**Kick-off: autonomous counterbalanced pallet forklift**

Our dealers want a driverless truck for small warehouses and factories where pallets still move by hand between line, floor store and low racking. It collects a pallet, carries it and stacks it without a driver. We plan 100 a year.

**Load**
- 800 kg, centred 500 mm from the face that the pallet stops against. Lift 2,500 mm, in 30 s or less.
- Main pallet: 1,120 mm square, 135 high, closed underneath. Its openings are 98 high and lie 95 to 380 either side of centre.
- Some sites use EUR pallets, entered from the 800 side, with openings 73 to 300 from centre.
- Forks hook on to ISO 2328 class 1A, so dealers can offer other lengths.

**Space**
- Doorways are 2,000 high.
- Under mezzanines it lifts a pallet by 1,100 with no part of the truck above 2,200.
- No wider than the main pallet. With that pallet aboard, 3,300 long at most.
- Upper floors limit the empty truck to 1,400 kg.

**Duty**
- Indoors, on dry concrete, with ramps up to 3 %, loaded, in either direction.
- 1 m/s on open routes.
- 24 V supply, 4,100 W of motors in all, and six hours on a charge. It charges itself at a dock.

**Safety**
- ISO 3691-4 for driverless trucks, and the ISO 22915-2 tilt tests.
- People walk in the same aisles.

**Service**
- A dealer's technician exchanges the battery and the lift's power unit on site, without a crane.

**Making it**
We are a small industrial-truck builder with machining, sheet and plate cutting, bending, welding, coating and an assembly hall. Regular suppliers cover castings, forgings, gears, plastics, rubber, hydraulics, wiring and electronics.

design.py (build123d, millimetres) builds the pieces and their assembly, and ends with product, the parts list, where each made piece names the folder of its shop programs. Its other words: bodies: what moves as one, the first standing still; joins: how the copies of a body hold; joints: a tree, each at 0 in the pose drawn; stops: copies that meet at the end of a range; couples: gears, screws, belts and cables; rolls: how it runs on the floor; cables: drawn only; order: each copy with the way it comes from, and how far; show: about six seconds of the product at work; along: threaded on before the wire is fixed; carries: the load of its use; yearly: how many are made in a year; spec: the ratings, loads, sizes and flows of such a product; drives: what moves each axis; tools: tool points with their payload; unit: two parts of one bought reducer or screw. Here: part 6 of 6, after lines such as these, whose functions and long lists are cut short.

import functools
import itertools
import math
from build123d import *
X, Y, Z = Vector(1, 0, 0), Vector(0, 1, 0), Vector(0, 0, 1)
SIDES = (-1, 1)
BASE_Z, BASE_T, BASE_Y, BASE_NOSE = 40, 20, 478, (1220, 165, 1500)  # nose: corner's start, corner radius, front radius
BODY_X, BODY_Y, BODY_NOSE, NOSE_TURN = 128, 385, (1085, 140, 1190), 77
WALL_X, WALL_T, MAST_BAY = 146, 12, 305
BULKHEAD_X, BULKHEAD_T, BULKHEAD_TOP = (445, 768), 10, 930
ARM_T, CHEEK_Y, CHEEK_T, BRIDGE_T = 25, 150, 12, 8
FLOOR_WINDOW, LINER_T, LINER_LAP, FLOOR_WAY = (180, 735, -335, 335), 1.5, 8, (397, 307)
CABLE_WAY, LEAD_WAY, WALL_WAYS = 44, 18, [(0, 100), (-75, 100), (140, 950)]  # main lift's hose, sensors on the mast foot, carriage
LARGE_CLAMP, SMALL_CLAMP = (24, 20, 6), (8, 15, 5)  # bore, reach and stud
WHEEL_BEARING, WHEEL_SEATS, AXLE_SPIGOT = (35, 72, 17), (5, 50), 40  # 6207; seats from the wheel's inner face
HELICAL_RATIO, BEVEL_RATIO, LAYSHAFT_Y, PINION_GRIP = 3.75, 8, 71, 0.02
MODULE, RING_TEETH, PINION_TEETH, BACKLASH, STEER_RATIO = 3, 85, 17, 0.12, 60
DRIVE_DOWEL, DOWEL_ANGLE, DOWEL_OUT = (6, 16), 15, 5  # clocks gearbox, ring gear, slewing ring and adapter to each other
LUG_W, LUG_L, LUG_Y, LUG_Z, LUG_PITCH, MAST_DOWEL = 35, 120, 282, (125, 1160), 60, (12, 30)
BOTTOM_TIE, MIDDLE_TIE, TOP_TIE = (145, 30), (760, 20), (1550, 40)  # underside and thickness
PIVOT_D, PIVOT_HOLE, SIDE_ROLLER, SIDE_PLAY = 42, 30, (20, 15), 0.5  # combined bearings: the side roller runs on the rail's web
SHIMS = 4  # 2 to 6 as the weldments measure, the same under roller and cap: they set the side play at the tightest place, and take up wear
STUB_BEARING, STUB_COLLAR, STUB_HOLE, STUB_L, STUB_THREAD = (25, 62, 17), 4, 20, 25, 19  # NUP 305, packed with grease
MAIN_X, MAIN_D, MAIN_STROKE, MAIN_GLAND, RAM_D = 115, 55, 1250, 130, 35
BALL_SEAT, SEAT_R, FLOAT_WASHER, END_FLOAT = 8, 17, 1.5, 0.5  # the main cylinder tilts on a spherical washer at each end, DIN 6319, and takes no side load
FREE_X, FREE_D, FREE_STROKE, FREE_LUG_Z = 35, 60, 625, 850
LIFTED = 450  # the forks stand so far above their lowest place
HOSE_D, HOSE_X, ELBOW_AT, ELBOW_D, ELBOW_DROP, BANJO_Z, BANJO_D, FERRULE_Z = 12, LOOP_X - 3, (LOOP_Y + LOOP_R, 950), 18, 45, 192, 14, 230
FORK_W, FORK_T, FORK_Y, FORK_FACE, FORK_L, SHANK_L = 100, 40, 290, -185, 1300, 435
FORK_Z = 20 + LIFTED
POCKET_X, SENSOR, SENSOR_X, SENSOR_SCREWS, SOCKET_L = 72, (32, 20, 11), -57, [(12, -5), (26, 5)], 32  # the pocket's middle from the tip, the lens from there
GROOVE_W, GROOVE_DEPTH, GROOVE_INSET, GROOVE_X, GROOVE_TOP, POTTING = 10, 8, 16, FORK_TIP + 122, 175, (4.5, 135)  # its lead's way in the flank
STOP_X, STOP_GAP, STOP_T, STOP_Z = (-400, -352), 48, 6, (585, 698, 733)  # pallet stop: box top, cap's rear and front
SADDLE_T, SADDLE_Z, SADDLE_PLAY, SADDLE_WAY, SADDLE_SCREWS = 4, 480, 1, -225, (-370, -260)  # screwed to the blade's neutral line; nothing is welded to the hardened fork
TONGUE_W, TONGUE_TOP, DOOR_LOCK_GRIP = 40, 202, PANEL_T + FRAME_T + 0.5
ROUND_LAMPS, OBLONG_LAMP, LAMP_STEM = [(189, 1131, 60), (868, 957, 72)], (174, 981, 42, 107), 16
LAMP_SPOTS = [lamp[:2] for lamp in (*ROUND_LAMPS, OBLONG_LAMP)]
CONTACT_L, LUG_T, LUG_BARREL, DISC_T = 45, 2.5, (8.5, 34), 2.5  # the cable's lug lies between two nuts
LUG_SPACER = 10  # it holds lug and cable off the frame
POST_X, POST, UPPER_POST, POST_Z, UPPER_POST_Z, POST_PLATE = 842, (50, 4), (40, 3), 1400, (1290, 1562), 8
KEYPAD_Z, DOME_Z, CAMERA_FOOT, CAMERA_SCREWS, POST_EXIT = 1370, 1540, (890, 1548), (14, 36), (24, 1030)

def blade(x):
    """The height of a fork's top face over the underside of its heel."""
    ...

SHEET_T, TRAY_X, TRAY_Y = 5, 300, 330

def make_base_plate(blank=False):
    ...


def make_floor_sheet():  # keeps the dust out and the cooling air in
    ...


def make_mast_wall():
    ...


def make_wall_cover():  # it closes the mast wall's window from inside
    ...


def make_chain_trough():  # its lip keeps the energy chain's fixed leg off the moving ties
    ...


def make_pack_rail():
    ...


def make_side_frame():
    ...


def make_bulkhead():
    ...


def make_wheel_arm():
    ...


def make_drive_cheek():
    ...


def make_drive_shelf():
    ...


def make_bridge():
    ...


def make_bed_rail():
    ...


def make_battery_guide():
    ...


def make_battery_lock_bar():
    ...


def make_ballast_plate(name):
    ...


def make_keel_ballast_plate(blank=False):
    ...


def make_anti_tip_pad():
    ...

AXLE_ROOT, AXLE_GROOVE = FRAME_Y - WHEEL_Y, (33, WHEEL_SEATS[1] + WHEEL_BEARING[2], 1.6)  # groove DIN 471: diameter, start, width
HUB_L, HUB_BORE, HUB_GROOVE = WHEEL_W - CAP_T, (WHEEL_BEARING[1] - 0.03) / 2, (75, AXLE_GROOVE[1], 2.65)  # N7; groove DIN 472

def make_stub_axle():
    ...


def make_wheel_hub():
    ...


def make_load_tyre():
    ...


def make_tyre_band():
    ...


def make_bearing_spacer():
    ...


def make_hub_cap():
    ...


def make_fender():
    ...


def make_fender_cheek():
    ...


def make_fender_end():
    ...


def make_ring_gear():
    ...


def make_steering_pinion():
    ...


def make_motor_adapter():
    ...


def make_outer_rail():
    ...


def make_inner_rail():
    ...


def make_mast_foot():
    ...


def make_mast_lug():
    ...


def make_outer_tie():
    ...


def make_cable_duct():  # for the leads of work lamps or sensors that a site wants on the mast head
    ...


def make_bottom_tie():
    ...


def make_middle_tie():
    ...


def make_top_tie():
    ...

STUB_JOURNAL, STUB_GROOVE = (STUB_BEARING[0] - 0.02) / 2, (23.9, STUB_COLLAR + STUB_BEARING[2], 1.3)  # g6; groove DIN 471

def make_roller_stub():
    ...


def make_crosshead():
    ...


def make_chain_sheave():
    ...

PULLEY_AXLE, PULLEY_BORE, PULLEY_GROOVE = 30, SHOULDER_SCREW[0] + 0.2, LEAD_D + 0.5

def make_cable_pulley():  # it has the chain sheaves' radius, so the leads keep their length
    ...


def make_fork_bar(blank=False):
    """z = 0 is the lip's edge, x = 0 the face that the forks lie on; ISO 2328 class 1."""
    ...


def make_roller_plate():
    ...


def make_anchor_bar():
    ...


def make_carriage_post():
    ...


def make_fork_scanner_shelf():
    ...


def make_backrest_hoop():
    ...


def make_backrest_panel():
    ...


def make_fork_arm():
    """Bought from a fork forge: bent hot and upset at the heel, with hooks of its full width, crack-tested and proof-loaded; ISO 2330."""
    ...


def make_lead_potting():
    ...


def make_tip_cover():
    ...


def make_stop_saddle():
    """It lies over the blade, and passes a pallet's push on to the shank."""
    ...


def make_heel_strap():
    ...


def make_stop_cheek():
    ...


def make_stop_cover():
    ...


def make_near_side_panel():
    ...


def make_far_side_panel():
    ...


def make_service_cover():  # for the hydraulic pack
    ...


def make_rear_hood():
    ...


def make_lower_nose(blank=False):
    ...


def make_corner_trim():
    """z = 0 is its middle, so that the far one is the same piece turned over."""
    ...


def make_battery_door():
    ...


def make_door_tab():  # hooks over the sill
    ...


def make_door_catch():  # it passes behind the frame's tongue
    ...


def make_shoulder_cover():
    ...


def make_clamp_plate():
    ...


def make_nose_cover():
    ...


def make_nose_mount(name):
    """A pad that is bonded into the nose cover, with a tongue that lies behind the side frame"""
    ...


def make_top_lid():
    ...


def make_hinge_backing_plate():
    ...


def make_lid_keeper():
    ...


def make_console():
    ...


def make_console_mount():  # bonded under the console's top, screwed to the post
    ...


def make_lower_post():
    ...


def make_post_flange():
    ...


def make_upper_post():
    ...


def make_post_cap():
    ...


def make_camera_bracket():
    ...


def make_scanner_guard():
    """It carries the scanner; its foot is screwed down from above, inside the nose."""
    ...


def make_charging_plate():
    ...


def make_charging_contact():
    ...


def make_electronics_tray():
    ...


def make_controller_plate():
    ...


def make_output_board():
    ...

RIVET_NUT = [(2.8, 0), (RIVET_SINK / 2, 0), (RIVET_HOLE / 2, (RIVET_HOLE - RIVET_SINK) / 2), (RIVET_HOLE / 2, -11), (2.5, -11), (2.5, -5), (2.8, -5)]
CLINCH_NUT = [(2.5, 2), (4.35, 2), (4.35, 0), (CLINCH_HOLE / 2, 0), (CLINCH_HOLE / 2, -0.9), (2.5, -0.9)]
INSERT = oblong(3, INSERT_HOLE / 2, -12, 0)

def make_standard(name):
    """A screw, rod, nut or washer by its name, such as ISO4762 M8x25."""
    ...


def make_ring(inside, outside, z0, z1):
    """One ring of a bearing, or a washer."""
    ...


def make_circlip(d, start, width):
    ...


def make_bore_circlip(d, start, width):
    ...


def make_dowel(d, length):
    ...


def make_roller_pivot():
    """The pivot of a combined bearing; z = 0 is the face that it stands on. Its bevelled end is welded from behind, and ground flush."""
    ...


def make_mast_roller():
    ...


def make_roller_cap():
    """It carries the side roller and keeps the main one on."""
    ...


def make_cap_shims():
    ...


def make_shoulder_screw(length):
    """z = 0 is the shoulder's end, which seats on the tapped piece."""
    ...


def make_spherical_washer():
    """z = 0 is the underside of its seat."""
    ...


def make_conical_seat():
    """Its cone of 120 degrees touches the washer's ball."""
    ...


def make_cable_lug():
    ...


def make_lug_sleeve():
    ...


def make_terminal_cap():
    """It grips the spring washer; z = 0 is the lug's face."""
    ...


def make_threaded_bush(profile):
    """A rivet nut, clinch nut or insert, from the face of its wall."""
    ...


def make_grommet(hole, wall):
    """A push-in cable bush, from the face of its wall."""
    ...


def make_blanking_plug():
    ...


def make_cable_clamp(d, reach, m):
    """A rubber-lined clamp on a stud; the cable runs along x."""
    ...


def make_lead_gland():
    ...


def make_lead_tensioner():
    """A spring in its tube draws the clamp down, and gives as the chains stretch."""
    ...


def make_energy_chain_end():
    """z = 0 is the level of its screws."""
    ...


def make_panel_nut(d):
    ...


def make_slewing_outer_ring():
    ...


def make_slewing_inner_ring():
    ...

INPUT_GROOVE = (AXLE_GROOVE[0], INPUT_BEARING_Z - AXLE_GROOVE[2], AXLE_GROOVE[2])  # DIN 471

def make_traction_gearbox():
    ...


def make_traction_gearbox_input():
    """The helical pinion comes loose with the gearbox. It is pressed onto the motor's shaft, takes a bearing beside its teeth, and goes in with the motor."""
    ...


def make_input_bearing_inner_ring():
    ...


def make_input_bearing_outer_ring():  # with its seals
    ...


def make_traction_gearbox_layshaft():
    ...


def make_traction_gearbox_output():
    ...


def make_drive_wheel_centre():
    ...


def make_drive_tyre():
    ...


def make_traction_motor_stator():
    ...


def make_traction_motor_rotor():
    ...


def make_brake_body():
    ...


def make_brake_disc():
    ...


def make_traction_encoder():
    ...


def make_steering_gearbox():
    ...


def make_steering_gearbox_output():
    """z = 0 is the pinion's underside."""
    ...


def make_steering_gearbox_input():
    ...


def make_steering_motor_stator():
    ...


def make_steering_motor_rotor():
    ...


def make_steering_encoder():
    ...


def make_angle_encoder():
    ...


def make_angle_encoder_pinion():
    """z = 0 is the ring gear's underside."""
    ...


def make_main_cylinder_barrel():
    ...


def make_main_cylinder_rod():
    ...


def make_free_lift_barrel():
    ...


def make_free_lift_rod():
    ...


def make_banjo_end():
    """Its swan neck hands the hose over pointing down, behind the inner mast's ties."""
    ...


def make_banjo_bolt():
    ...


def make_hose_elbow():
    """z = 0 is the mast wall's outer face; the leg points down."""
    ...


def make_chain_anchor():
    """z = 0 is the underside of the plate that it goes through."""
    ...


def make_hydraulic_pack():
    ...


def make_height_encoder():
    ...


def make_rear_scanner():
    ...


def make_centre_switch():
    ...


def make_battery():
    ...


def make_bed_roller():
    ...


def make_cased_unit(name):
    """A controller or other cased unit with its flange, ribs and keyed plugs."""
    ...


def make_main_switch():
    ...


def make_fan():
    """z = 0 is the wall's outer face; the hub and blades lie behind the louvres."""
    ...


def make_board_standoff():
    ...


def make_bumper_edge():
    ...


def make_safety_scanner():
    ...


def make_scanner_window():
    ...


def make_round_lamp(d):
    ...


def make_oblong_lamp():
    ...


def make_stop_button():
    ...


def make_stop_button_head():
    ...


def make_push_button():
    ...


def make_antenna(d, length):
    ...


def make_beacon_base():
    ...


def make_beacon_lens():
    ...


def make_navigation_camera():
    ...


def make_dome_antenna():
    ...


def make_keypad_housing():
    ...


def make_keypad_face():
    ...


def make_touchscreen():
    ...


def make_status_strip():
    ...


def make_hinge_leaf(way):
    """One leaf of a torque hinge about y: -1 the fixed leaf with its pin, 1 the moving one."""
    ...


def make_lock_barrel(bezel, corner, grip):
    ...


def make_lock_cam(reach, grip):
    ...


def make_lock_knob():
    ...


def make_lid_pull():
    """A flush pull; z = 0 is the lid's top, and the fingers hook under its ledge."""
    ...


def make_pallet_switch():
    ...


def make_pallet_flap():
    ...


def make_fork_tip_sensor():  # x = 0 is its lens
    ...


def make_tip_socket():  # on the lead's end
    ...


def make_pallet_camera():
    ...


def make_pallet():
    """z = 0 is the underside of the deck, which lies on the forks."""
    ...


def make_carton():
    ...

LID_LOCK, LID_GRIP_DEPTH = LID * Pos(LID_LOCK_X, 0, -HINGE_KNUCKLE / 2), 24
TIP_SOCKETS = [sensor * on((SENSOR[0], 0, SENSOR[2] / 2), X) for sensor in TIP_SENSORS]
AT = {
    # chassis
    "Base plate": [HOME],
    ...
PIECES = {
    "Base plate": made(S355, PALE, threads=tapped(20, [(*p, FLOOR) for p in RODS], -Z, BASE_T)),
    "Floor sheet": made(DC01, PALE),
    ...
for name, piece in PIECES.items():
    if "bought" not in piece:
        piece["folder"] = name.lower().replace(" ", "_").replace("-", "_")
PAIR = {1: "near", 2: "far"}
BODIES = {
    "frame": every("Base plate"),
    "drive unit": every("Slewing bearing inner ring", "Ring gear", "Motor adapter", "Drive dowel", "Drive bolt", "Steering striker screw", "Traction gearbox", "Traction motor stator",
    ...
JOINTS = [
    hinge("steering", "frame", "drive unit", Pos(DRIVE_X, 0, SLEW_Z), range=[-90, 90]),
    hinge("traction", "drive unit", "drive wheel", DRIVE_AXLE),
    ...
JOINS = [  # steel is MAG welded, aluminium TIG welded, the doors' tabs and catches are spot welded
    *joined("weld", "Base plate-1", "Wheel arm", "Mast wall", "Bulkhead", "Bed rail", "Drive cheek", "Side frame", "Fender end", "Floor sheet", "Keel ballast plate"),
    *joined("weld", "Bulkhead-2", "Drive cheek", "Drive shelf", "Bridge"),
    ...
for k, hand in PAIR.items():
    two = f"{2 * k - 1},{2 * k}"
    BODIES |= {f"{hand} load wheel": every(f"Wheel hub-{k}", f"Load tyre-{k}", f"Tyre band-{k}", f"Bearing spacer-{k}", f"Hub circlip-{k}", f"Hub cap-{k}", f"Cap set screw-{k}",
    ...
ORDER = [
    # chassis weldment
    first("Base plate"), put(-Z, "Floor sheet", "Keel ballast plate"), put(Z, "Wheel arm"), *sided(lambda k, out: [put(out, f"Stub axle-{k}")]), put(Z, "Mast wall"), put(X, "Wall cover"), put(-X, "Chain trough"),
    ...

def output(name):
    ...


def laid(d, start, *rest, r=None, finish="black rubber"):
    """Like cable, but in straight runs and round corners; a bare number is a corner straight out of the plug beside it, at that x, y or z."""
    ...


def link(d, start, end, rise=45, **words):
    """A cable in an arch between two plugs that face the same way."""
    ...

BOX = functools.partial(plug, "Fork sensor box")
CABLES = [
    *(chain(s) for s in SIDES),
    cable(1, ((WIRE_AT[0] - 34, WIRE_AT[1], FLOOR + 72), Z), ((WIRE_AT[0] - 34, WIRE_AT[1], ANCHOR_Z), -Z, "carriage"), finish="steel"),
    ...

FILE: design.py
for hand, s in zip(PAIR.values(), SIDES):
    y, stems = s * FORK_Y, [((x, s * (BODY_Y - 18), z), Y * -s) for x, z in LAMP_SPOTS]
    x, flank, socket = FORK_FACE + GROOVE_INSET, y + FORK_W / 2 - GROOVE_DEPTH + 1.7, TIP_SOCKETS[s > 0] * Pos(0, 0, SOCKET_L)
    level = lambda u, rise=0: FORK_Z + blade(u) - GROOVE_INSET + rise
    tip_lead = [(GROOVE_X - 2, y, level(GROOVE_X, 1.6)), (GROOVE_X - 3, flank, level(GROOVE_X)), (x - 20, flank, level(x - 20)), (x, flank, level(x, 20)),
                (x, flank, FORK_Z + POTTING[1] + 12), (x, flank + 14, 660), (-125, flank + 14, 700)]
    CABLES += [laid(3, (socket.position, Plane(socket).z_dir, "carriage"), *((*p, "carriage") for p in tip_lead), 700, BOX(f"{hand}_tip")),
               laid(4, ((-372, y, 620), -Z, "carriage"), 550, *((*p, "carriage") for p in ((SADDLE_WAY, y, 550), (SADDLE_WAY, y, 620), (-190, s * 205, 700))), 700, BOX(f"{hand}_flap")),
               laid(4, stems[0], s * 320, (500, s * 30 - 10, 1015), 1015, output(f"{hand} lamps")), link(4, stems[0], stems[2], 20), link(4, stems[2], stems[1], 24)]


def copies(piece, places):
    return [place * piece for place in places]


if __name__ == "__main__":
    assembly = Compound(children=[
        *copies(make_base_plate(), AT["Base plate"]),  # Base plate
        *copies(make_floor_sheet(), AT["Floor sheet"]),  # Floor sheet
        *copies(make_mast_wall(), AT["Mast wall"]),  # Mast wall
        *copies(make_wall_cover(), AT["Wall cover"]),  # Wall cover
        *copies(make_chain_trough(), AT["Chain trough"]),  # Chain trough
        *copies(make_pack_rail(), AT["Pack rail"]),  # Pack rail
        *copies(make_side_frame(), AT["Side frame"]),  # Side frame
        *copies(make_bulkhead(), AT["Bulkhead"]),  # Bulkhead
        *copies(make_wheel_arm(), AT["Wheel arm"]),  # Wheel arm
        *copies(make_drive_cheek(), AT["Drive cheek"]),  # Drive cheek
        *copies(make_drive_shelf(), AT["Drive shelf"]),  # Drive shelf
        *copies(make_bridge(), AT["Bridge"]),  # Bridge
        *copies(make_bed_rail(), AT["Bed rail"]),  # Bed rail
        *copies(make_battery_guide(), AT["Battery guide"]),  # Battery guide
        *copies(make_stub_axle(), AT["Stub axle"]),  # Stub axle
        *copies(make_fender_end(), AT["Fender end"]),  # Fender end
        *copies(make_fender(), AT["Fender"]),  # Fender
        *copies(make_fender_cheek(), AT["Fender cheek"]),  # Fender cheek
        *copies(make_ballast_plate("Ballast plate"), AT["Ballast plate"]),  # Ballast plate
        *copies(make_ballast_plate("Upper ballast plate"), AT["Upper ballast plate"]),  # Upper ballast plate
        *copies(make_ballast_plate("Top ballast plate"), AT["Top ballast plate"]),  # Top ballast plate
        *copies(make_ballast_plate("Cap ballast plate"), AT["Cap ballast plate"]),  # Cap ballast plate
        *copies(make_keel_ballast_plate(), AT["Keel ballast plate"]),  # Keel ballast plate
        *copies(make_standard("ROD M20x745"), AT["Ballast rod"]),  # Ballast rod
        *copies(make_standard("ISO7089 M20"), AT["Ballast washer"]),  # Ballast washer
        *copies(make_standard("ISO4032 M20"), AT["Ballast nut"]),  # Ballast nut
        *copies(make_anti_tip_pad(), AT["Anti-tip pad"]),  # Anti-tip pad
        *copies(make_standard("ISO7089 M10"), AT["Pad washer"]),  # Pad washer
        *copies(make_standard("ISO4762 M10x30"), AT["Pad screw"]),  # Pad screw
        *copies(make_bumper_edge(), AT["Bumper edge"]),  # Bumper edge
        *copies(make_standard("ISO7380 M6x16"), AT["Bumper screw"]),  # Bumper screw
        *copies(make_wheel_hub(), AT["Wheel hub"]),  # Wheel hub
        *copies(make_load_tyre(), AT["Load tyre"]),  # Load tyre
        *copies(make_tyre_band(), AT["Tyre band"]),  # Tyre band
        *copies(make_bearing_spacer(), AT["Bearing spacer"]),  # Bearing spacer
        *copies(make_hub_cap(), AT["Hub cap"]),  # Hub cap
        *copies(make_standard("ISO4026 M8x8"), AT["Cap set screw"]),  # Cap set screw
        *copies(make_ring(WHEEL_BEARING[0], 47, 0, WHEEL_BEARING[2]), AT["Wheel bearing inner ring"]),  # Wheel bearing inner ring
        *copies(make_ring(47.1, WHEEL_BEARING[1], 0, WHEEL_BEARING[2]), AT["Wheel bearing outer ring"]),  # Wheel bearing outer ring
        *copies(make_bore_circlip(*HUB_GROOVE), AT["Hub circlip"]),  # Hub circlip
        *copies(make_circlip(*AXLE_GROOVE), AT["Axle circlip"]),  # Axle circlip
        *copies(make_slewing_outer_ring(), AT["Slewing bearing outer ring"]),  # Slewing bearing outer ring
        *copies(make_slewing_inner_ring(), AT["Slewing bearing inner ring"]),  # Slewing bearing inner ring
        *copies(make_standard("ISO4762 M8x35"), AT["Slewing screw"]),  # Slewing screw
        *copies(make_ring_gear(), AT["Ring gear"]),  # Ring gear
        *copies(make_motor_adapter(), AT["Motor adapter"]),  # Motor adapter
        *copies(make_dowel(*DRIVE_DOWEL), AT["Drive dowel"]),  # Drive dowel
        *copies(make_standard("ISO4762 M8x100"), AT["Drive bolt"]),  # Drive bolt
        *copies(make_standard("ISO4762 M8x12"), AT["Steering striker screw"]),  # Steering striker screw
        *copies(make_standard("ISO4762 M12x16"), AT["Steering stop screw"]),  # Steering stop screw
        *copies(make_centre_switch(), AT["Centre switch"]),  # Centre switch
        *copies(make_standard("ISO4762 M4x25"), AT["Centre switch screw"]),  # Centre switch screw
        *copies(make_traction_gearbox(), AT["Traction gearbox"]),  # Traction gearbox
        *copies(make_traction_gearbox_input(), AT["Traction gearbox input"]),  # Traction gearbox input
        *copies(make_input_bearing_inner_ring(), AT["Input bearing inner ring"]),  # Input bearing inner ring
        *copies(make_input_bearing_outer_ring(), AT["Input bearing outer ring"]),  # Input bearing outer ring
        *copies(make_circlip(*INPUT_GROOVE), AT["Input circlip"]),  # Input circlip
        *copies(make_traction_gearbox_layshaft(), AT["Traction gearbox layshaft"]),  # Traction gearbox layshaft
        *copies(make_traction_gearbox_output(), AT["Traction gearbox output"]),  # Traction gearbox output
        *copies(make_drive_wheel_centre(), AT["Drive wheel centre"]),  # Drive wheel centre
        *copies(make_drive_tyre(), AT["Drive tyre"]),  # Drive tyre
        *copies(make_standard("ISO4762 M10x30"), AT["Drive wheel screw"]),  # Drive wheel screw
        *copies(make_traction_motor_stator(), AT["Traction motor stator"]),  # Traction motor stator
        *copies(make_traction_motor_rotor(), AT["Traction motor rotor"]),  # Traction motor rotor
        *copies(make_standard("ISO4762 M8x25"), AT["Traction motor screw"]),  # Traction motor screw
        *copies(make_brake_body(), AT["Brake body"]),  # Brake body
        *copies(make_brake_disc(), AT["Brake disc"]),  # Brake disc
        *copies(make_standard("ISO4762 M6x60"), AT["Brake screw"]),  # Brake screw
        *copies(make_traction_encoder(), AT["Traction encoder"]),  # Traction encoder
        *copies(make_standard("ISO4762 M4x8"), AT["Encoder screw"]),  # Encoder screw
        *copies(make_steering_gearbox(), AT["Steering gearbox"]),  # Steering gearbox
        *copies(make_steering_gearbox_output(), AT["Steering gearbox output"]),  # Steering gearbox output
        *copies(make_steering_gearbox_input(), AT["Steering gearbox input"]),  # Steering gearbox input
        *copies(make_standard("ISO4762 M6x25"), AT["Steering gearbox screw"]),  # Steering gearbox screw
        *copies(make_steering_pinion(), AT["Steering pinion"]),  # Steering pinion
        *copies(make_ring(6.6, 28, -3, 0), AT["Pinion washer"]),  # Pinion washer
        *copies(make_standard("ISO4762 M6x16"), AT["Pinion screw"]),  # Pinion screw
        *copies(make_steering_motor_stator(), AT["Steering motor stator"]),  # Steering motor stator
        *copies(make_steering_motor_rotor(), AT["Steering motor rotor"]),  # Steering motor rotor
        *copies(make_steering_encoder(), AT["Steering encoder"]),  # Steering encoder
        *copies(make_standard("ISO4762 M5x16"), AT["Steering motor screw"]),  # Steering motor screw
        *copies(make_angle_encoder(), AT["Angle encoder"]),  # Angle encoder
        *copies(make_angle_encoder_pinion(), AT["Angle encoder pinion"]),  # Angle encoder pinion
        *copies(make_standard("ISO4762 M4x16"), AT["Angle encoder screw"]),  # Angle encoder screw
        *copies(make_outer_rail(), AT["Outer rail"]),  # Outer rail
        *copies(make_mast_foot(), AT["Mast foot"]),  # Mast foot
        *copies(make_mast_lug(), AT["Mast lug"]),  # Mast lug
        *copies(make_dowel(*MAST_DOWEL), AT["Mast dowel"]),  # Mast dowel
        *copies(make_outer_tie(), AT["Outer tie"]),  # Outer tie
        *copies(make_cable_duct(), AT["Cable duct"]),  # Cable duct
        *copies(make_standard("ISO4017 M16x40"), AT["Mast bolt"]),  # Mast bolt
        *copies(make_inner_rail(), AT["Inner rail"]),  # Inner rail
        *copies(make_bottom_tie(), AT["Bottom tie"]),  # Bottom tie
        *copies(make_middle_tie(), AT["Middle tie"]),  # Middle tie
        *copies(make_top_tie(), AT["Top tie"]),  # Top tie
        *copies(make_roller_stub(), AT["Roller stub"]),  # Roller stub
        *copies(make_roller_pivot(), AT["Mast roller pivot"]),  # Mast roller pivot
        *copies(make_mast_roller(), AT["Mast roller"]),  # Mast roller
        *copies(make_roller_cap(), AT["Roller cap"]),  # Roller cap
        *copies(make_ring(PIVOT_D + 0.1, PIVOT_D + 10, 0, SHIMS), AT["Roller shims"]),  # Roller shims
        *copies(make_cap_shims(), AT["Cap shims"]),  # Cap shims
        *copies(make_standard("ISO10642 M4x35"), AT["Roller cap screw"]),  # Roller cap screw
        *copies(make_ring(8.05, SIDE_ROLLER[0], -SIDE_ROLLER[1] / 2, SIDE_ROLLER[1] / 2), AT["Side roller"]),  # Side roller
        *copies(make_circlip(*STUB_GROOVE), AT["Stub circlip"]),  # Stub circlip
        *copies(make_standard("ISO4762 M10x10"), AT["Carriage stop screw"]),  # Carriage stop screw
        *copies(make_main_cylinder_barrel(), AT["Main cylinder barrel"]),  # Main cylinder barrel
        *copies(make_main_cylinder_rod(), AT["Main cylinder rod"]),  # Main cylinder rod
        *copies(make_shoulder_screw(BALL_SEAT + BASE_T + FLOAT_WASHER + END_FLOAT), AT["Main cylinder foot bolt"]),  # Main cylinder foot bolt
        *copies(make_conical_seat(), AT["Conical seat"]),  # Conical seat
        *copies(make_spherical_washer(), AT["Spherical washer"]),  # Spherical washer
        *copies(make_ring(13, 24, 0, FLOAT_WASHER), AT["Float washer"]),  # Float washer
        *copies(make_shoulder_screw(BALL_SEAT + TOP_TIE[1] + FLOAT_WASHER + END_FLOAT), AT["Main rod bolt"]),  # Main rod bolt
        *copies(make_free_lift_barrel(), AT["Free lift cylinder barrel"]),  # Free lift cylinder barrel
        *copies(make_free_lift_rod(), AT["Free lift cylinder rod"]),  # Free lift cylinder rod
        *copies(make_standard("ISO4017 M12x45"), AT["Free lift foot bolt"]),  # Free lift foot bolt
        *copies(make_banjo_end(), AT["Banjo hose end"]),  # Banjo hose end
        *copies(make_banjo_bolt(), AT["Banjo bolt"]),  # Banjo bolt
        *copies(make_hose_elbow(), AT["Hose elbow"]),  # Hose elbow
        *copies(make_panel_nut(ELBOW_D), AT["Elbow nut"]),  # Elbow nut
        *copies(make_energy_chain_end(), AT["Energy chain end"]),  # Energy chain end
        *copies(make_standard("ISO4762 M5x12"), AT["Chain end screw"]),  # Chain end screw
        *copies(make_lead_gland(), AT["Lead gland"]),  # Lead gland
        *copies(make_cable_pulley(), AT["Cable pulley"]),  # Cable pulley
        *copies(make_shoulder_screw(PULLEY_AXLE), AT["Pulley screw"]),  # Pulley screw
        *copies(make_lead_tensioner(), AT["Lead tensioner"]),  # Lead tensioner
        *copies(make_crosshead(), AT["Crosshead"]),  # Crosshead
        *copies(make_ring(STUB_BEARING[0], 38, STUB_COLLAR, STUB_GROOVE[1]), AT["Sheave bearing inner ring"]),  # Sheave bearing inner ring
        *copies(make_ring(38.1, STUB_BEARING[1], STUB_COLLAR, STUB_GROOVE[1]), AT["Sheave bearing outer ring"]),  # Sheave bearing outer ring
        *copies(make_chain_sheave(), AT["Chain sheave"]),  # Chain sheave
        *copies(make_chain_anchor(), AT["Chain anchor"]),  # Chain anchor
        *copies(make_standard("ISO4032 M12"), AT["Anchor nut"]),  # Anchor nut
        *copies(make_standard("ISO4032 M12"), AT["Anchor lock nut"]),  # Anchor lock nut
        *copies(make_height_encoder(), AT["Height encoder"]),  # Height encoder
        *copies(make_standard("ISO4762 M6x16"), AT["Height encoder screw"]),  # Height encoder screw
        *copies(make_rear_scanner(), AT["Rear scanner"]),  # Rear scanner
        *copies(make_standard("ISO4762 M6x16"), AT["Rear scanner screw"]),  # Rear scanner screw
        *copies(make_hydraulic_pack(), AT["Hydraulic pack"]),  # Hydraulic pack
        *copies(make_standard("ISO4762 M10x30"), AT["Pack screw"]),  # Pack screw
        *copies(make_fork_bar(), AT["Fork bar"]),  # Fork bar
        *copies(make_roller_plate(), AT["Roller plate"]),  # Roller plate
        *copies(make_anchor_bar(), AT["Anchor bar"]),  # Anchor bar
        *copies(make_carriage_post(), AT["Carriage post"]),  # Carriage post
        *copies(make_backrest_hoop(), AT["Backrest hoop"]),  # Backrest hoop
        *copies(make_backrest_panel(), AT["Backrest panel"]),  # Backrest panel
        *copies(make_standard("ISO7380 M10x20"), AT["Backrest screw"]),  # Backrest screw
        *copies(make_fork_arm(), AT["Fork arm"]),  # Fork arm
        *copies(make_standard("ISO4762 M10x35"), AT["Fork lock screw"]),  # Fork lock screw
        *copies(make_stop_saddle(), AT["Stop saddle"]),  # Stop saddle
        *copies(make_heel_strap(), AT["Heel strap"]),  # Heel strap
        *copies(make_standard("ISO7380 M6x16"), AT["Saddle screw"]),  # Saddle screw
        *copies(make_stop_cheek(), AT["Stop cheek"]),  # Stop cheek
        *copies(make_stop_cover(), AT["Stop cover"]),  # Stop cover
        *copies(make_pallet_switch(), AT["Pallet switch"]),  # Pallet switch
        *copies(make_pallet_flap(), AT["Pallet flap"]),  # Pallet flap
        *copies(make_standard("ISO7380 M5x16"), AT["Switch screw"]),  # Switch screw
        *copies(make_fork_tip_sensor(), AT["Fork tip sensor"]),  # Fork tip sensor
        *copies(make_standard("ISO4762 M3x12"), AT["Tip sensor screw"]),  # Tip sensor screw
        *copies(make_tip_socket(), AT["Tip socket"]),  # Tip socket
        *copies(make_tip_cover(), AT["Tip cover"]),  # Tip cover
        *copies(make_standard("ISO10642 M4x10"), AT["Tip cover screw"]),  # Tip cover screw
        *copies(make_fork_scanner_shelf(), AT["Fork scanner shelf"]),  # Fork scanner shelf
        *copies(make_rear_scanner(), AT["Fork scanner"]),  # Fork scanner
        *copies(make_standard("ISO4762 M6x12"), AT["Fork scanner screw"]),  # Fork scanner screw
        *copies(make_lead_potting(), AT["Lead potting"]),  # Lead potting
        *copies(make_pallet_camera(), AT["Pallet camera"]),  # Pallet camera
        *copies(make_standard("ISO4762 M6x16"), AT["Pallet camera screw"]),  # Pallet camera screw
        *copies(make_cased_unit("Fork sensor box"), AT["Fork sensor box"]),  # Fork sensor box
        *copies(make_standard("ISO4762 M4x16"), AT["Sensor box screw"]),  # Sensor box screw
        *copies(make_bed_roller(), AT["Bed roller"]),  # Bed roller
        *copies(make_battery(), AT["Battery"]),  # Battery
        *copies(make_battery_lock_bar(), AT["Battery lock bar"]),  # Battery lock bar
        *copies(make_standard("ISO4762 M6x16"), AT["Lock bar screw"]),  # Lock bar screw
        *copies(make_electronics_tray(), AT["Electronics tray"]),  # Electronics tray
        *copies(make_standard("ISO7380 M5x12"), AT["Tray screw"]),  # Tray screw
        *copies(make_controller_plate(), AT["Controller plate"]),  # Controller plate
        *copies(make_standard("ISO4762 M6x16"), AT["Controller plate screw"]),  # Controller plate screw
        *copies(make_cased_unit("Navigation computer"), AT["Navigation computer"]),  # Navigation computer
        *copies(make_cased_unit("Safety controller"), AT["Safety controller"]),  # Safety controller
        *copies(make_cased_unit("Safety output module"), AT["Safety output module"]),  # Safety output module
        *copies(make_cased_unit("Radio"), AT["Radio"]),  # Radio
        *copies(make_cased_unit("DC converter"), AT["DC converter"]),  # DC converter
        *copies(make_cased_unit("Sounder"), AT["Sounder"]),  # Sounder
        *copies(make_main_switch(), AT["Main switch"]),  # Main switch
        *copies(make_cased_unit("Traction controller"), AT["Traction controller"]),  # Traction controller
        *copies(make_cased_unit("Steering controller"), AT["Steering controller"]),  # Steering controller
        *copies(make_cased_unit("Pump controller"), AT["Pump controller"]),  # Pump controller
        *copies(make_cased_unit("Main contactor"), AT["Main contactor"]),  # Main contactor
        *copies(make_cased_unit("Main fuse"), AT["Main fuse"]),  # Main fuse
        *copies(make_cased_unit("Branch fuses"), AT["Branch fuses"]),  # Branch fuses
        *copies(make_cased_unit("Charge contactor"), AT["Charge contactor"]),  # Charge contactor
        *copies(make_cased_unit("Plus busbar"), AT["Plus busbar"]),  # Plus busbar
        *copies(make_cased_unit("Minus busbar"), AT["Minus busbar"]),  # Minus busbar
        *copies(make_cased_unit("Key fuses"), AT["Key fuses"]),  # Key fuses
        *copies(make_cased_unit("Precharge relay"), AT["Precharge relay"]),  # Precharge relay
        *copies(make_standard("ISO4762 M4x8"), AT["Tray unit screw"]),  # Tray unit screw
        *copies(make_standard("ISO4762 M4x8"), AT["Plate unit screw"]),  # Plate unit screw
        *copies(make_output_board(), AT["Output board"]),  # Output board
        *copies(make_board_standoff(), AT["Board standoff"]),  # Board standoff
        *copies(make_standard("ISO4762 M3x6"), AT["Board screw"]),  # Board screw
        *copies(make_fan(), AT["Fan"]),  # Fan
        *copies(make_standard("ISO4762 M4x16"), AT["Fan screw"]),  # Fan screw
        *copies(make_charging_plate(), AT["Charging plate"]),  # Charging plate
        *copies(make_charging_contact(), AT["Charging contact"]),  # Charging contact
        *copies(make_standard("ISO7089 M10"), AT["Contact washer"]),  # Contact washer
        *copies(make_standard("ISO4032 M10"), AT["Contact nut"]),  # Contact nut
        *copies(make_cable_lug(), AT["Cable lug"]),  # Cable lug
        *copies(make_ring(10.5, 20, -LUG_SPACER, 0), AT["Lug spacer"]),  # Lug spacer
        *copies(make_lug_sleeve(), AT["Lug sleeve"]),  # Lug sleeve

        *copies(make_terminal_cap(), AT["Terminal cap"]),  # Terminal cap
        *copies(make_ring(10.5, 23, 0, DISC_T), AT["Lug spring washer"]),  # Lug spring washer
        *copies(make_standard("ISO10642 M6x20"), AT["Charging plate screw"]),  # Charging plate screw
        *copies(make_standard("ISO10642 M4x16"), AT["Contact screw"]),  # Contact screw
        *copies(make_near_side_panel(), AT["Near side panel"]),  # Near side panel
        *copies(make_far_side_panel(), AT["Far side panel"]),  # Far side panel
        *copies(make_standard("ISO7380 M6x12"), AT["Panel screw"]),  # Panel screw
        *copies(make_service_cover(), AT["Service cover"]),  # Service cover
        *copies(make_standard("ISO7380 M6x12"), AT["Service cover screw"]),  # Service cover screw
        *copies(make_rear_hood(), AT["Rear hood"]),  # Rear hood
        *copies(make_standard("ISO7380 M6x12"), AT["Hood screw"]),  # Hood screw
        *copies(make_lower_nose(), AT["Lower nose"]),  # Lower nose
        *copies(make_corner_trim(), AT["Corner trim"]),  # Corner trim
        *copies(make_standard("ISO10642 M6x20"), AT["Trim screw"]),  # Trim screw
        *copies(make_battery_door(), AT["Battery door"]),  # Battery door
        *copies(make_door_tab(), AT["Door tab"]),  # Door tab
        *copies(make_door_catch(), AT["Door catch"]),  # Door catch
        *copies(make_lock_barrel(68, 5, DOOR_LOCK_GRIP), AT["Door lock barrel"]),  # Door lock barrel
        *copies(make_lock_cam(66, DOOR_LOCK_GRIP), AT["Door lock cam"]),  # Door lock cam
        *copies(make_lock_knob(), AT["Door lock knob"]),  # Door lock knob
        *copies(make_panel_nut(19), AT["Door lock nut"]),  # Door lock nut
        *copies(make_nose_cover(), AT["Nose cover"]),  # Nose cover
        *copies(make_nose_mount("Near upper nose mount"), AT["Near upper nose mount"]),  # Near upper nose mount
        *copies(make_nose_mount("Near lower nose mount"), AT["Near lower nose mount"]),  # Near lower nose mount
        *copies(make_nose_mount("Far upper nose mount"), AT["Far upper nose mount"]),  # Far upper nose mount
        *copies(make_nose_mount("Far lower nose mount"), AT["Far lower nose mount"]),  # Far lower nose mount
        *copies(make_threaded_bush(INSERT), AT["Nose insert"]),  # Nose insert
        *copies(make_standard("ISO7380 M6x20"), AT["Nose screw"]),  # Nose screw
        *copies(make_standard("ISO4762 M6x8"), AT["Nose rest screw"]),  # Nose rest screw
        *copies(make_standard("ISO7089 M6"), AT["Nose rest washer"]),  # Nose rest washer
        *copies(make_clamp_plate(), AT["Clamp plate"]),  # Clamp plate
        *copies(make_shoulder_cover(), AT["Shoulder cover"]),  # Shoulder cover
        *copies(make_ring(6.4, 16, 0, 1.5), AT["Shoulder washer"]),  # Shoulder washer
        *copies(make_standard("ISO7380 M6x16"), AT["Shoulder screw"]),  # Shoulder screw
        *copies(make_blanking_plug(), AT["Blanking plug"]),  # Blanking plug
        *copies(make_top_lid(), AT["Top lid"]),  # Top lid
        *copies(make_lid_pull(), AT["Lid pull"]),  # Lid pull
        *copies(make_hinge_leaf(-1), AT["Hinge fixed leaf"]),  # Hinge fixed leaf
        *copies(make_hinge_leaf(1), AT["Hinge moving leaf"]),  # Hinge moving leaf
        *copies(make_standard("ISO7380 M5x12"), AT["Hood hinge screw"]),  # Hood hinge screw
        *copies(make_threaded_bush(CLINCH_NUT), AT["Hood clinch nut"]),  # Hood clinch nut
        *copies(make_standard("ISO7380 M5x16"), AT["Hinge screw"]),  # Hinge screw
        *copies(make_hinge_backing_plate(), AT["Hinge backing plate"]),  # Hinge backing plate
        *copies(make_standard("ISO4032 M5"), AT["Hinge nut"]),  # Hinge nut
        *copies(make_lock_barrel(68, 34, LID_GRIP_DEPTH), AT["Lid lock barrel"]),  # Lid lock barrel
        *copies(make_lock_cam(35, LID_GRIP_DEPTH), AT["Lid lock cam"]),  # Lid lock cam
        *copies(make_panel_nut(19), AT["Lid lock nut"]),  # Lid lock nut
        *copies(make_lid_keeper(), AT["Lid keeper"]),  # Lid keeper
        *copies(make_standard("ISO4762 M4x8"), AT["Keeper screw"]),  # Keeper screw
        *copies(make_round_lamp(ROUND_LAMPS[0][2]), AT["Rear side lamp"]),  # Rear side lamp
        *copies(make_round_lamp(ROUND_LAMPS[1][2]), AT["Front side lamp"]),  # Front side lamp
        *copies(make_oblong_lamp(), AT["Oblong side lamp"]),  # Oblong side lamp
        *copies(make_panel_nut(LAMP_STEM), AT["Lamp nut"]),  # Lamp nut
        *copies(make_safety_scanner(), AT["Safety scanner"]),  # Safety scanner
        *copies(make_scanner_window(), AT["Scanner window"]),  # Scanner window
        *copies(make_standard("ISO4762 M6x16"), AT["Scanner screw"]),  # Scanner screw
        *copies(make_scanner_guard(), AT["Scanner guard"]),  # Scanner guard
        *copies(make_standard("ISO7380 M5x12"), AT["Guard screw"]),  # Guard screw
        *copies(make_console(), AT["Console"]),  # Console
        *copies(make_console_mount(), AT["Console mount"]),  # Console mount
        *copies(make_standard("ISO7089 M5"), AT["Console washer"]),  # Console washer
        *copies(make_standard("ISO7380 M5x20"), AT["Console screw"]),  # Console screw
        *copies(make_touchscreen(), AT["Touchscreen"]),  # Touchscreen
        *copies(make_standard("ISO4032 M4"), AT["Screen nut"]),  # Screen nut
        *copies(make_status_strip(), AT["Status strip"]),  # Status strip
        *copies(make_stop_button(), AT["Emergency stop button"]),  # Emergency stop button
        *copies(make_stop_button_head(), AT["Emergency stop head"]),  # Emergency stop head
        *copies(make_panel_nut(22), AT["Emergency stop nut"]),  # Emergency stop nut
        *copies(make_push_button(), AT["Push button"]),  # Push button
        *copies(make_panel_nut(16), AT["Push button nut"]),  # Push button nut
        *copies(make_antenna(9, 143), AT["Antenna"]),  # Antenna
        *copies(make_antenna(14, 80), AT["Short antenna"]),  # Short antenna
        *copies(make_standard("ISO4032 M6"), AT["Antenna nut"]),  # Antenna nut
        *copies(make_post_flange(), AT["Post flange"]),  # Post flange
        *copies(make_lower_post(), AT["Lower post"]),  # Lower post
        *copies(make_standard("ISO4762 M8x16"), AT["Post bolt"]),  # Post bolt
        *copies(make_upper_post(), AT["Upper post"]),  # Upper post
        *copies(make_threaded_bush(RIVET_NUT), AT["Post rivet nut"]),  # Post rivet nut
        *copies(make_standard("ISO7380 M5x16"), AT["Post screw"]),  # Post screw
        *copies(make_post_cap(), AT["Post cap"]),  # Post cap
        *copies(make_camera_bracket(), AT["Camera bracket"]),  # Camera bracket
        *copies(make_navigation_camera(), AT["Navigation camera"]),  # Navigation camera
        *copies(make_standard("ISO7380 M5x12"), AT["Swivel foot screw"]),  # Swivel foot screw
        *copies(make_beacon_base(), AT["Beacon base"]),  # Beacon base
        *copies(make_beacon_lens(), AT["Beacon lens"]),  # Beacon lens
        *copies(make_dome_antenna(), AT["Dome antenna"]),  # Dome antenna
        *copies(make_keypad_housing(), AT["Keypad housing"]),  # Keypad housing
        *copies(make_keypad_face(), AT["Keypad face"]),  # Keypad face
        *copies(make_grommet(CABLE_WAY, WALL_T), AT["Mast wall grommet"]),  # Mast wall grommet
        *copies(make_grommet(CABLE_WAY, BRIDGE_T), AT["Bridge grommet"]),  # Bridge grommet
        *copies(make_grommet(CABLE_WAY, SHEET_T), AT["Controller plate grommet"]),  # Controller plate grommet
        *copies(make_grommet(CABLE_WAY, BULKHEAD_T), AT["Bulkhead grommet"]),  # Bulkhead grommet
        *copies(make_grommet(LEAD_WAY, LINER_T), AT["Floor grommet"]),  # Floor grommet
        *copies(make_grommet(POST_EXIT[0], POST[1]), AT["Post foot grommet"]),  # Post foot grommet
        *copies(make_grommet(LEAD_WAY, SADDLE_T), AT["Fork grommet"]),  # Fork grommet
        *copies(make_grommet(9, UPPER_POST[1]), AT["Post grommet"]),  # Post grommet
        *copies(make_cable_clamp(*LARGE_CLAMP), AT["Large cable clamp"]),  # Large cable clamp
        *copies(make_cable_clamp(*SMALL_CLAMP), AT["Small cable clamp"]),  # Small cable clamp
        *copies(make_pallet(), AT["Pallet"]),  # Pallet
        *copies(make_carton(), AT["Carton"]),  # Carton
    ])

product = {
    "name": "Autonomous counterbalanced pallet forklift AGV",
    "yearly": 100,
    "pieces": PIECES,
    "bodies": BODIES,
    "joins": JOINS,
    "joints": JOINTS,
    # the ram's ends stop the carriage; its stop screws only keep it in the mast
    "stops": [*({"joint": "main lift", "at": end, "between": ["Main cylinder rod-1", "Main cylinder barrel-1"]} for end in (0, MAIN_STROKE)),
              *({"joint": "free lift", "at": end - LIFTED / 2, "between": ["Free lift cylinder rod-1", "Free lift cylinder barrel-1"]} for end in (0, FREE_STROKE))],
    "couples": [{"follows": "traction layshaft", "drive": "traction", "ratio": BEVEL_RATIO, "between": ["Traction gearbox layshaft-1", "Traction gearbox output-1"], "unit": True},
                {"follows": "traction rotor", "drive": "traction layshaft", "ratio": -HELICAL_RATIO, "between": ["Traction gearbox input-1", "Traction gearbox layshaft-1"], "unit": True},
                {"follows": "steering pinion", "drive": "steering", "ratio": -RING_TEETH / PINION_TEETH, "between": ["Steering pinion-1", "Ring gear-1"]},
                {"follows": "angle encoder", "drive": "steering", "ratio": -RING_TEETH / PINION_TEETH, "between": ["Angle encoder pinion-1", "Ring gear-1"]},
                {"follows": "steering rotor", "drive": "steering pinion", "ratio": STEER_RATIO, "between": ["Steering gearbox input-1", "Steering gearbox output-1"], "unit": True},
                {"follows": "carriage", "drive": "free lift", "ratio": 2, "cable": True}],  # by two leaf chains
    # the steering's torque is limited by its controller; a cylinder's "brake" is the pack's seated valve, and weight lowers it
    "drives": [{"joint": "steering", "by": ["Steering motor stator-1", "Steering motor rotor-1"], "rated": 150, "peak": 300, "speed": 60},
               {"joint": "traction", "by": ["Traction motor stator-1", "Traction motor rotor-1"], "rated": 130, "peak": 300, "speed": 600, "brake": True},
               {"joint": "free lift", "by": ["Free lift cylinder barrel-1", "Free lift cylinder rod-1"], "rated": 24000, "peak": 29000, "speed": 50, "brake": True},
               {"joint": "main lift", "by": ["Main cylinder barrel-1", "Main cylinder rod-1"], "rated": 12500, "peak": 14400, "speed": 100, "brake": True}],
    "tools": [{"on": "Fork arm-1", "at": [STOP_X[0] - 500, 0, FORK_Z + blade(STOP_X[0] - 500)], "payload_kg": 800}],  # the rated load centre, between both forks
    "rolls": {"along": [1, 0, 0], "wheels": [["traction", "Drive tyre-1"], ["near load wheel", "Load tyre-1"], ["far load wheel", "Load tyre-2"]], "driven_by": "traction"},
    "carries": [{"on": ["Fork arm-1", "Fork arm-2"], "newtons": 7850}],
    "cables": CABLES,
    "order": ORDER,
    "show": [{"move": {"free lift": -190}, "seconds": 0.8}, {"move": {"free lift": -100}, "seconds": 0.4}, {"move": {"traction": -450}, "seconds": 1.2},
             {"move": {"free lift": 400}, "seconds": 1}, {"move": {"main lift": 1250}, "seconds": 1.2}, {"move": {"main lift": 0}, "seconds": 1},
             {"move": {"free lift": 0}, "seconds": 0.8}, {"move": {"traction": 0}, "seconds": 1}, {"move": {"steering": 70}, "seconds": 0.5}, {"move": {"steering": 0}, "seconds": 0.5}],
    "spec": {"grams": 1400000, "volts": 24, "watts": 4100, "run_hours": 6},
}
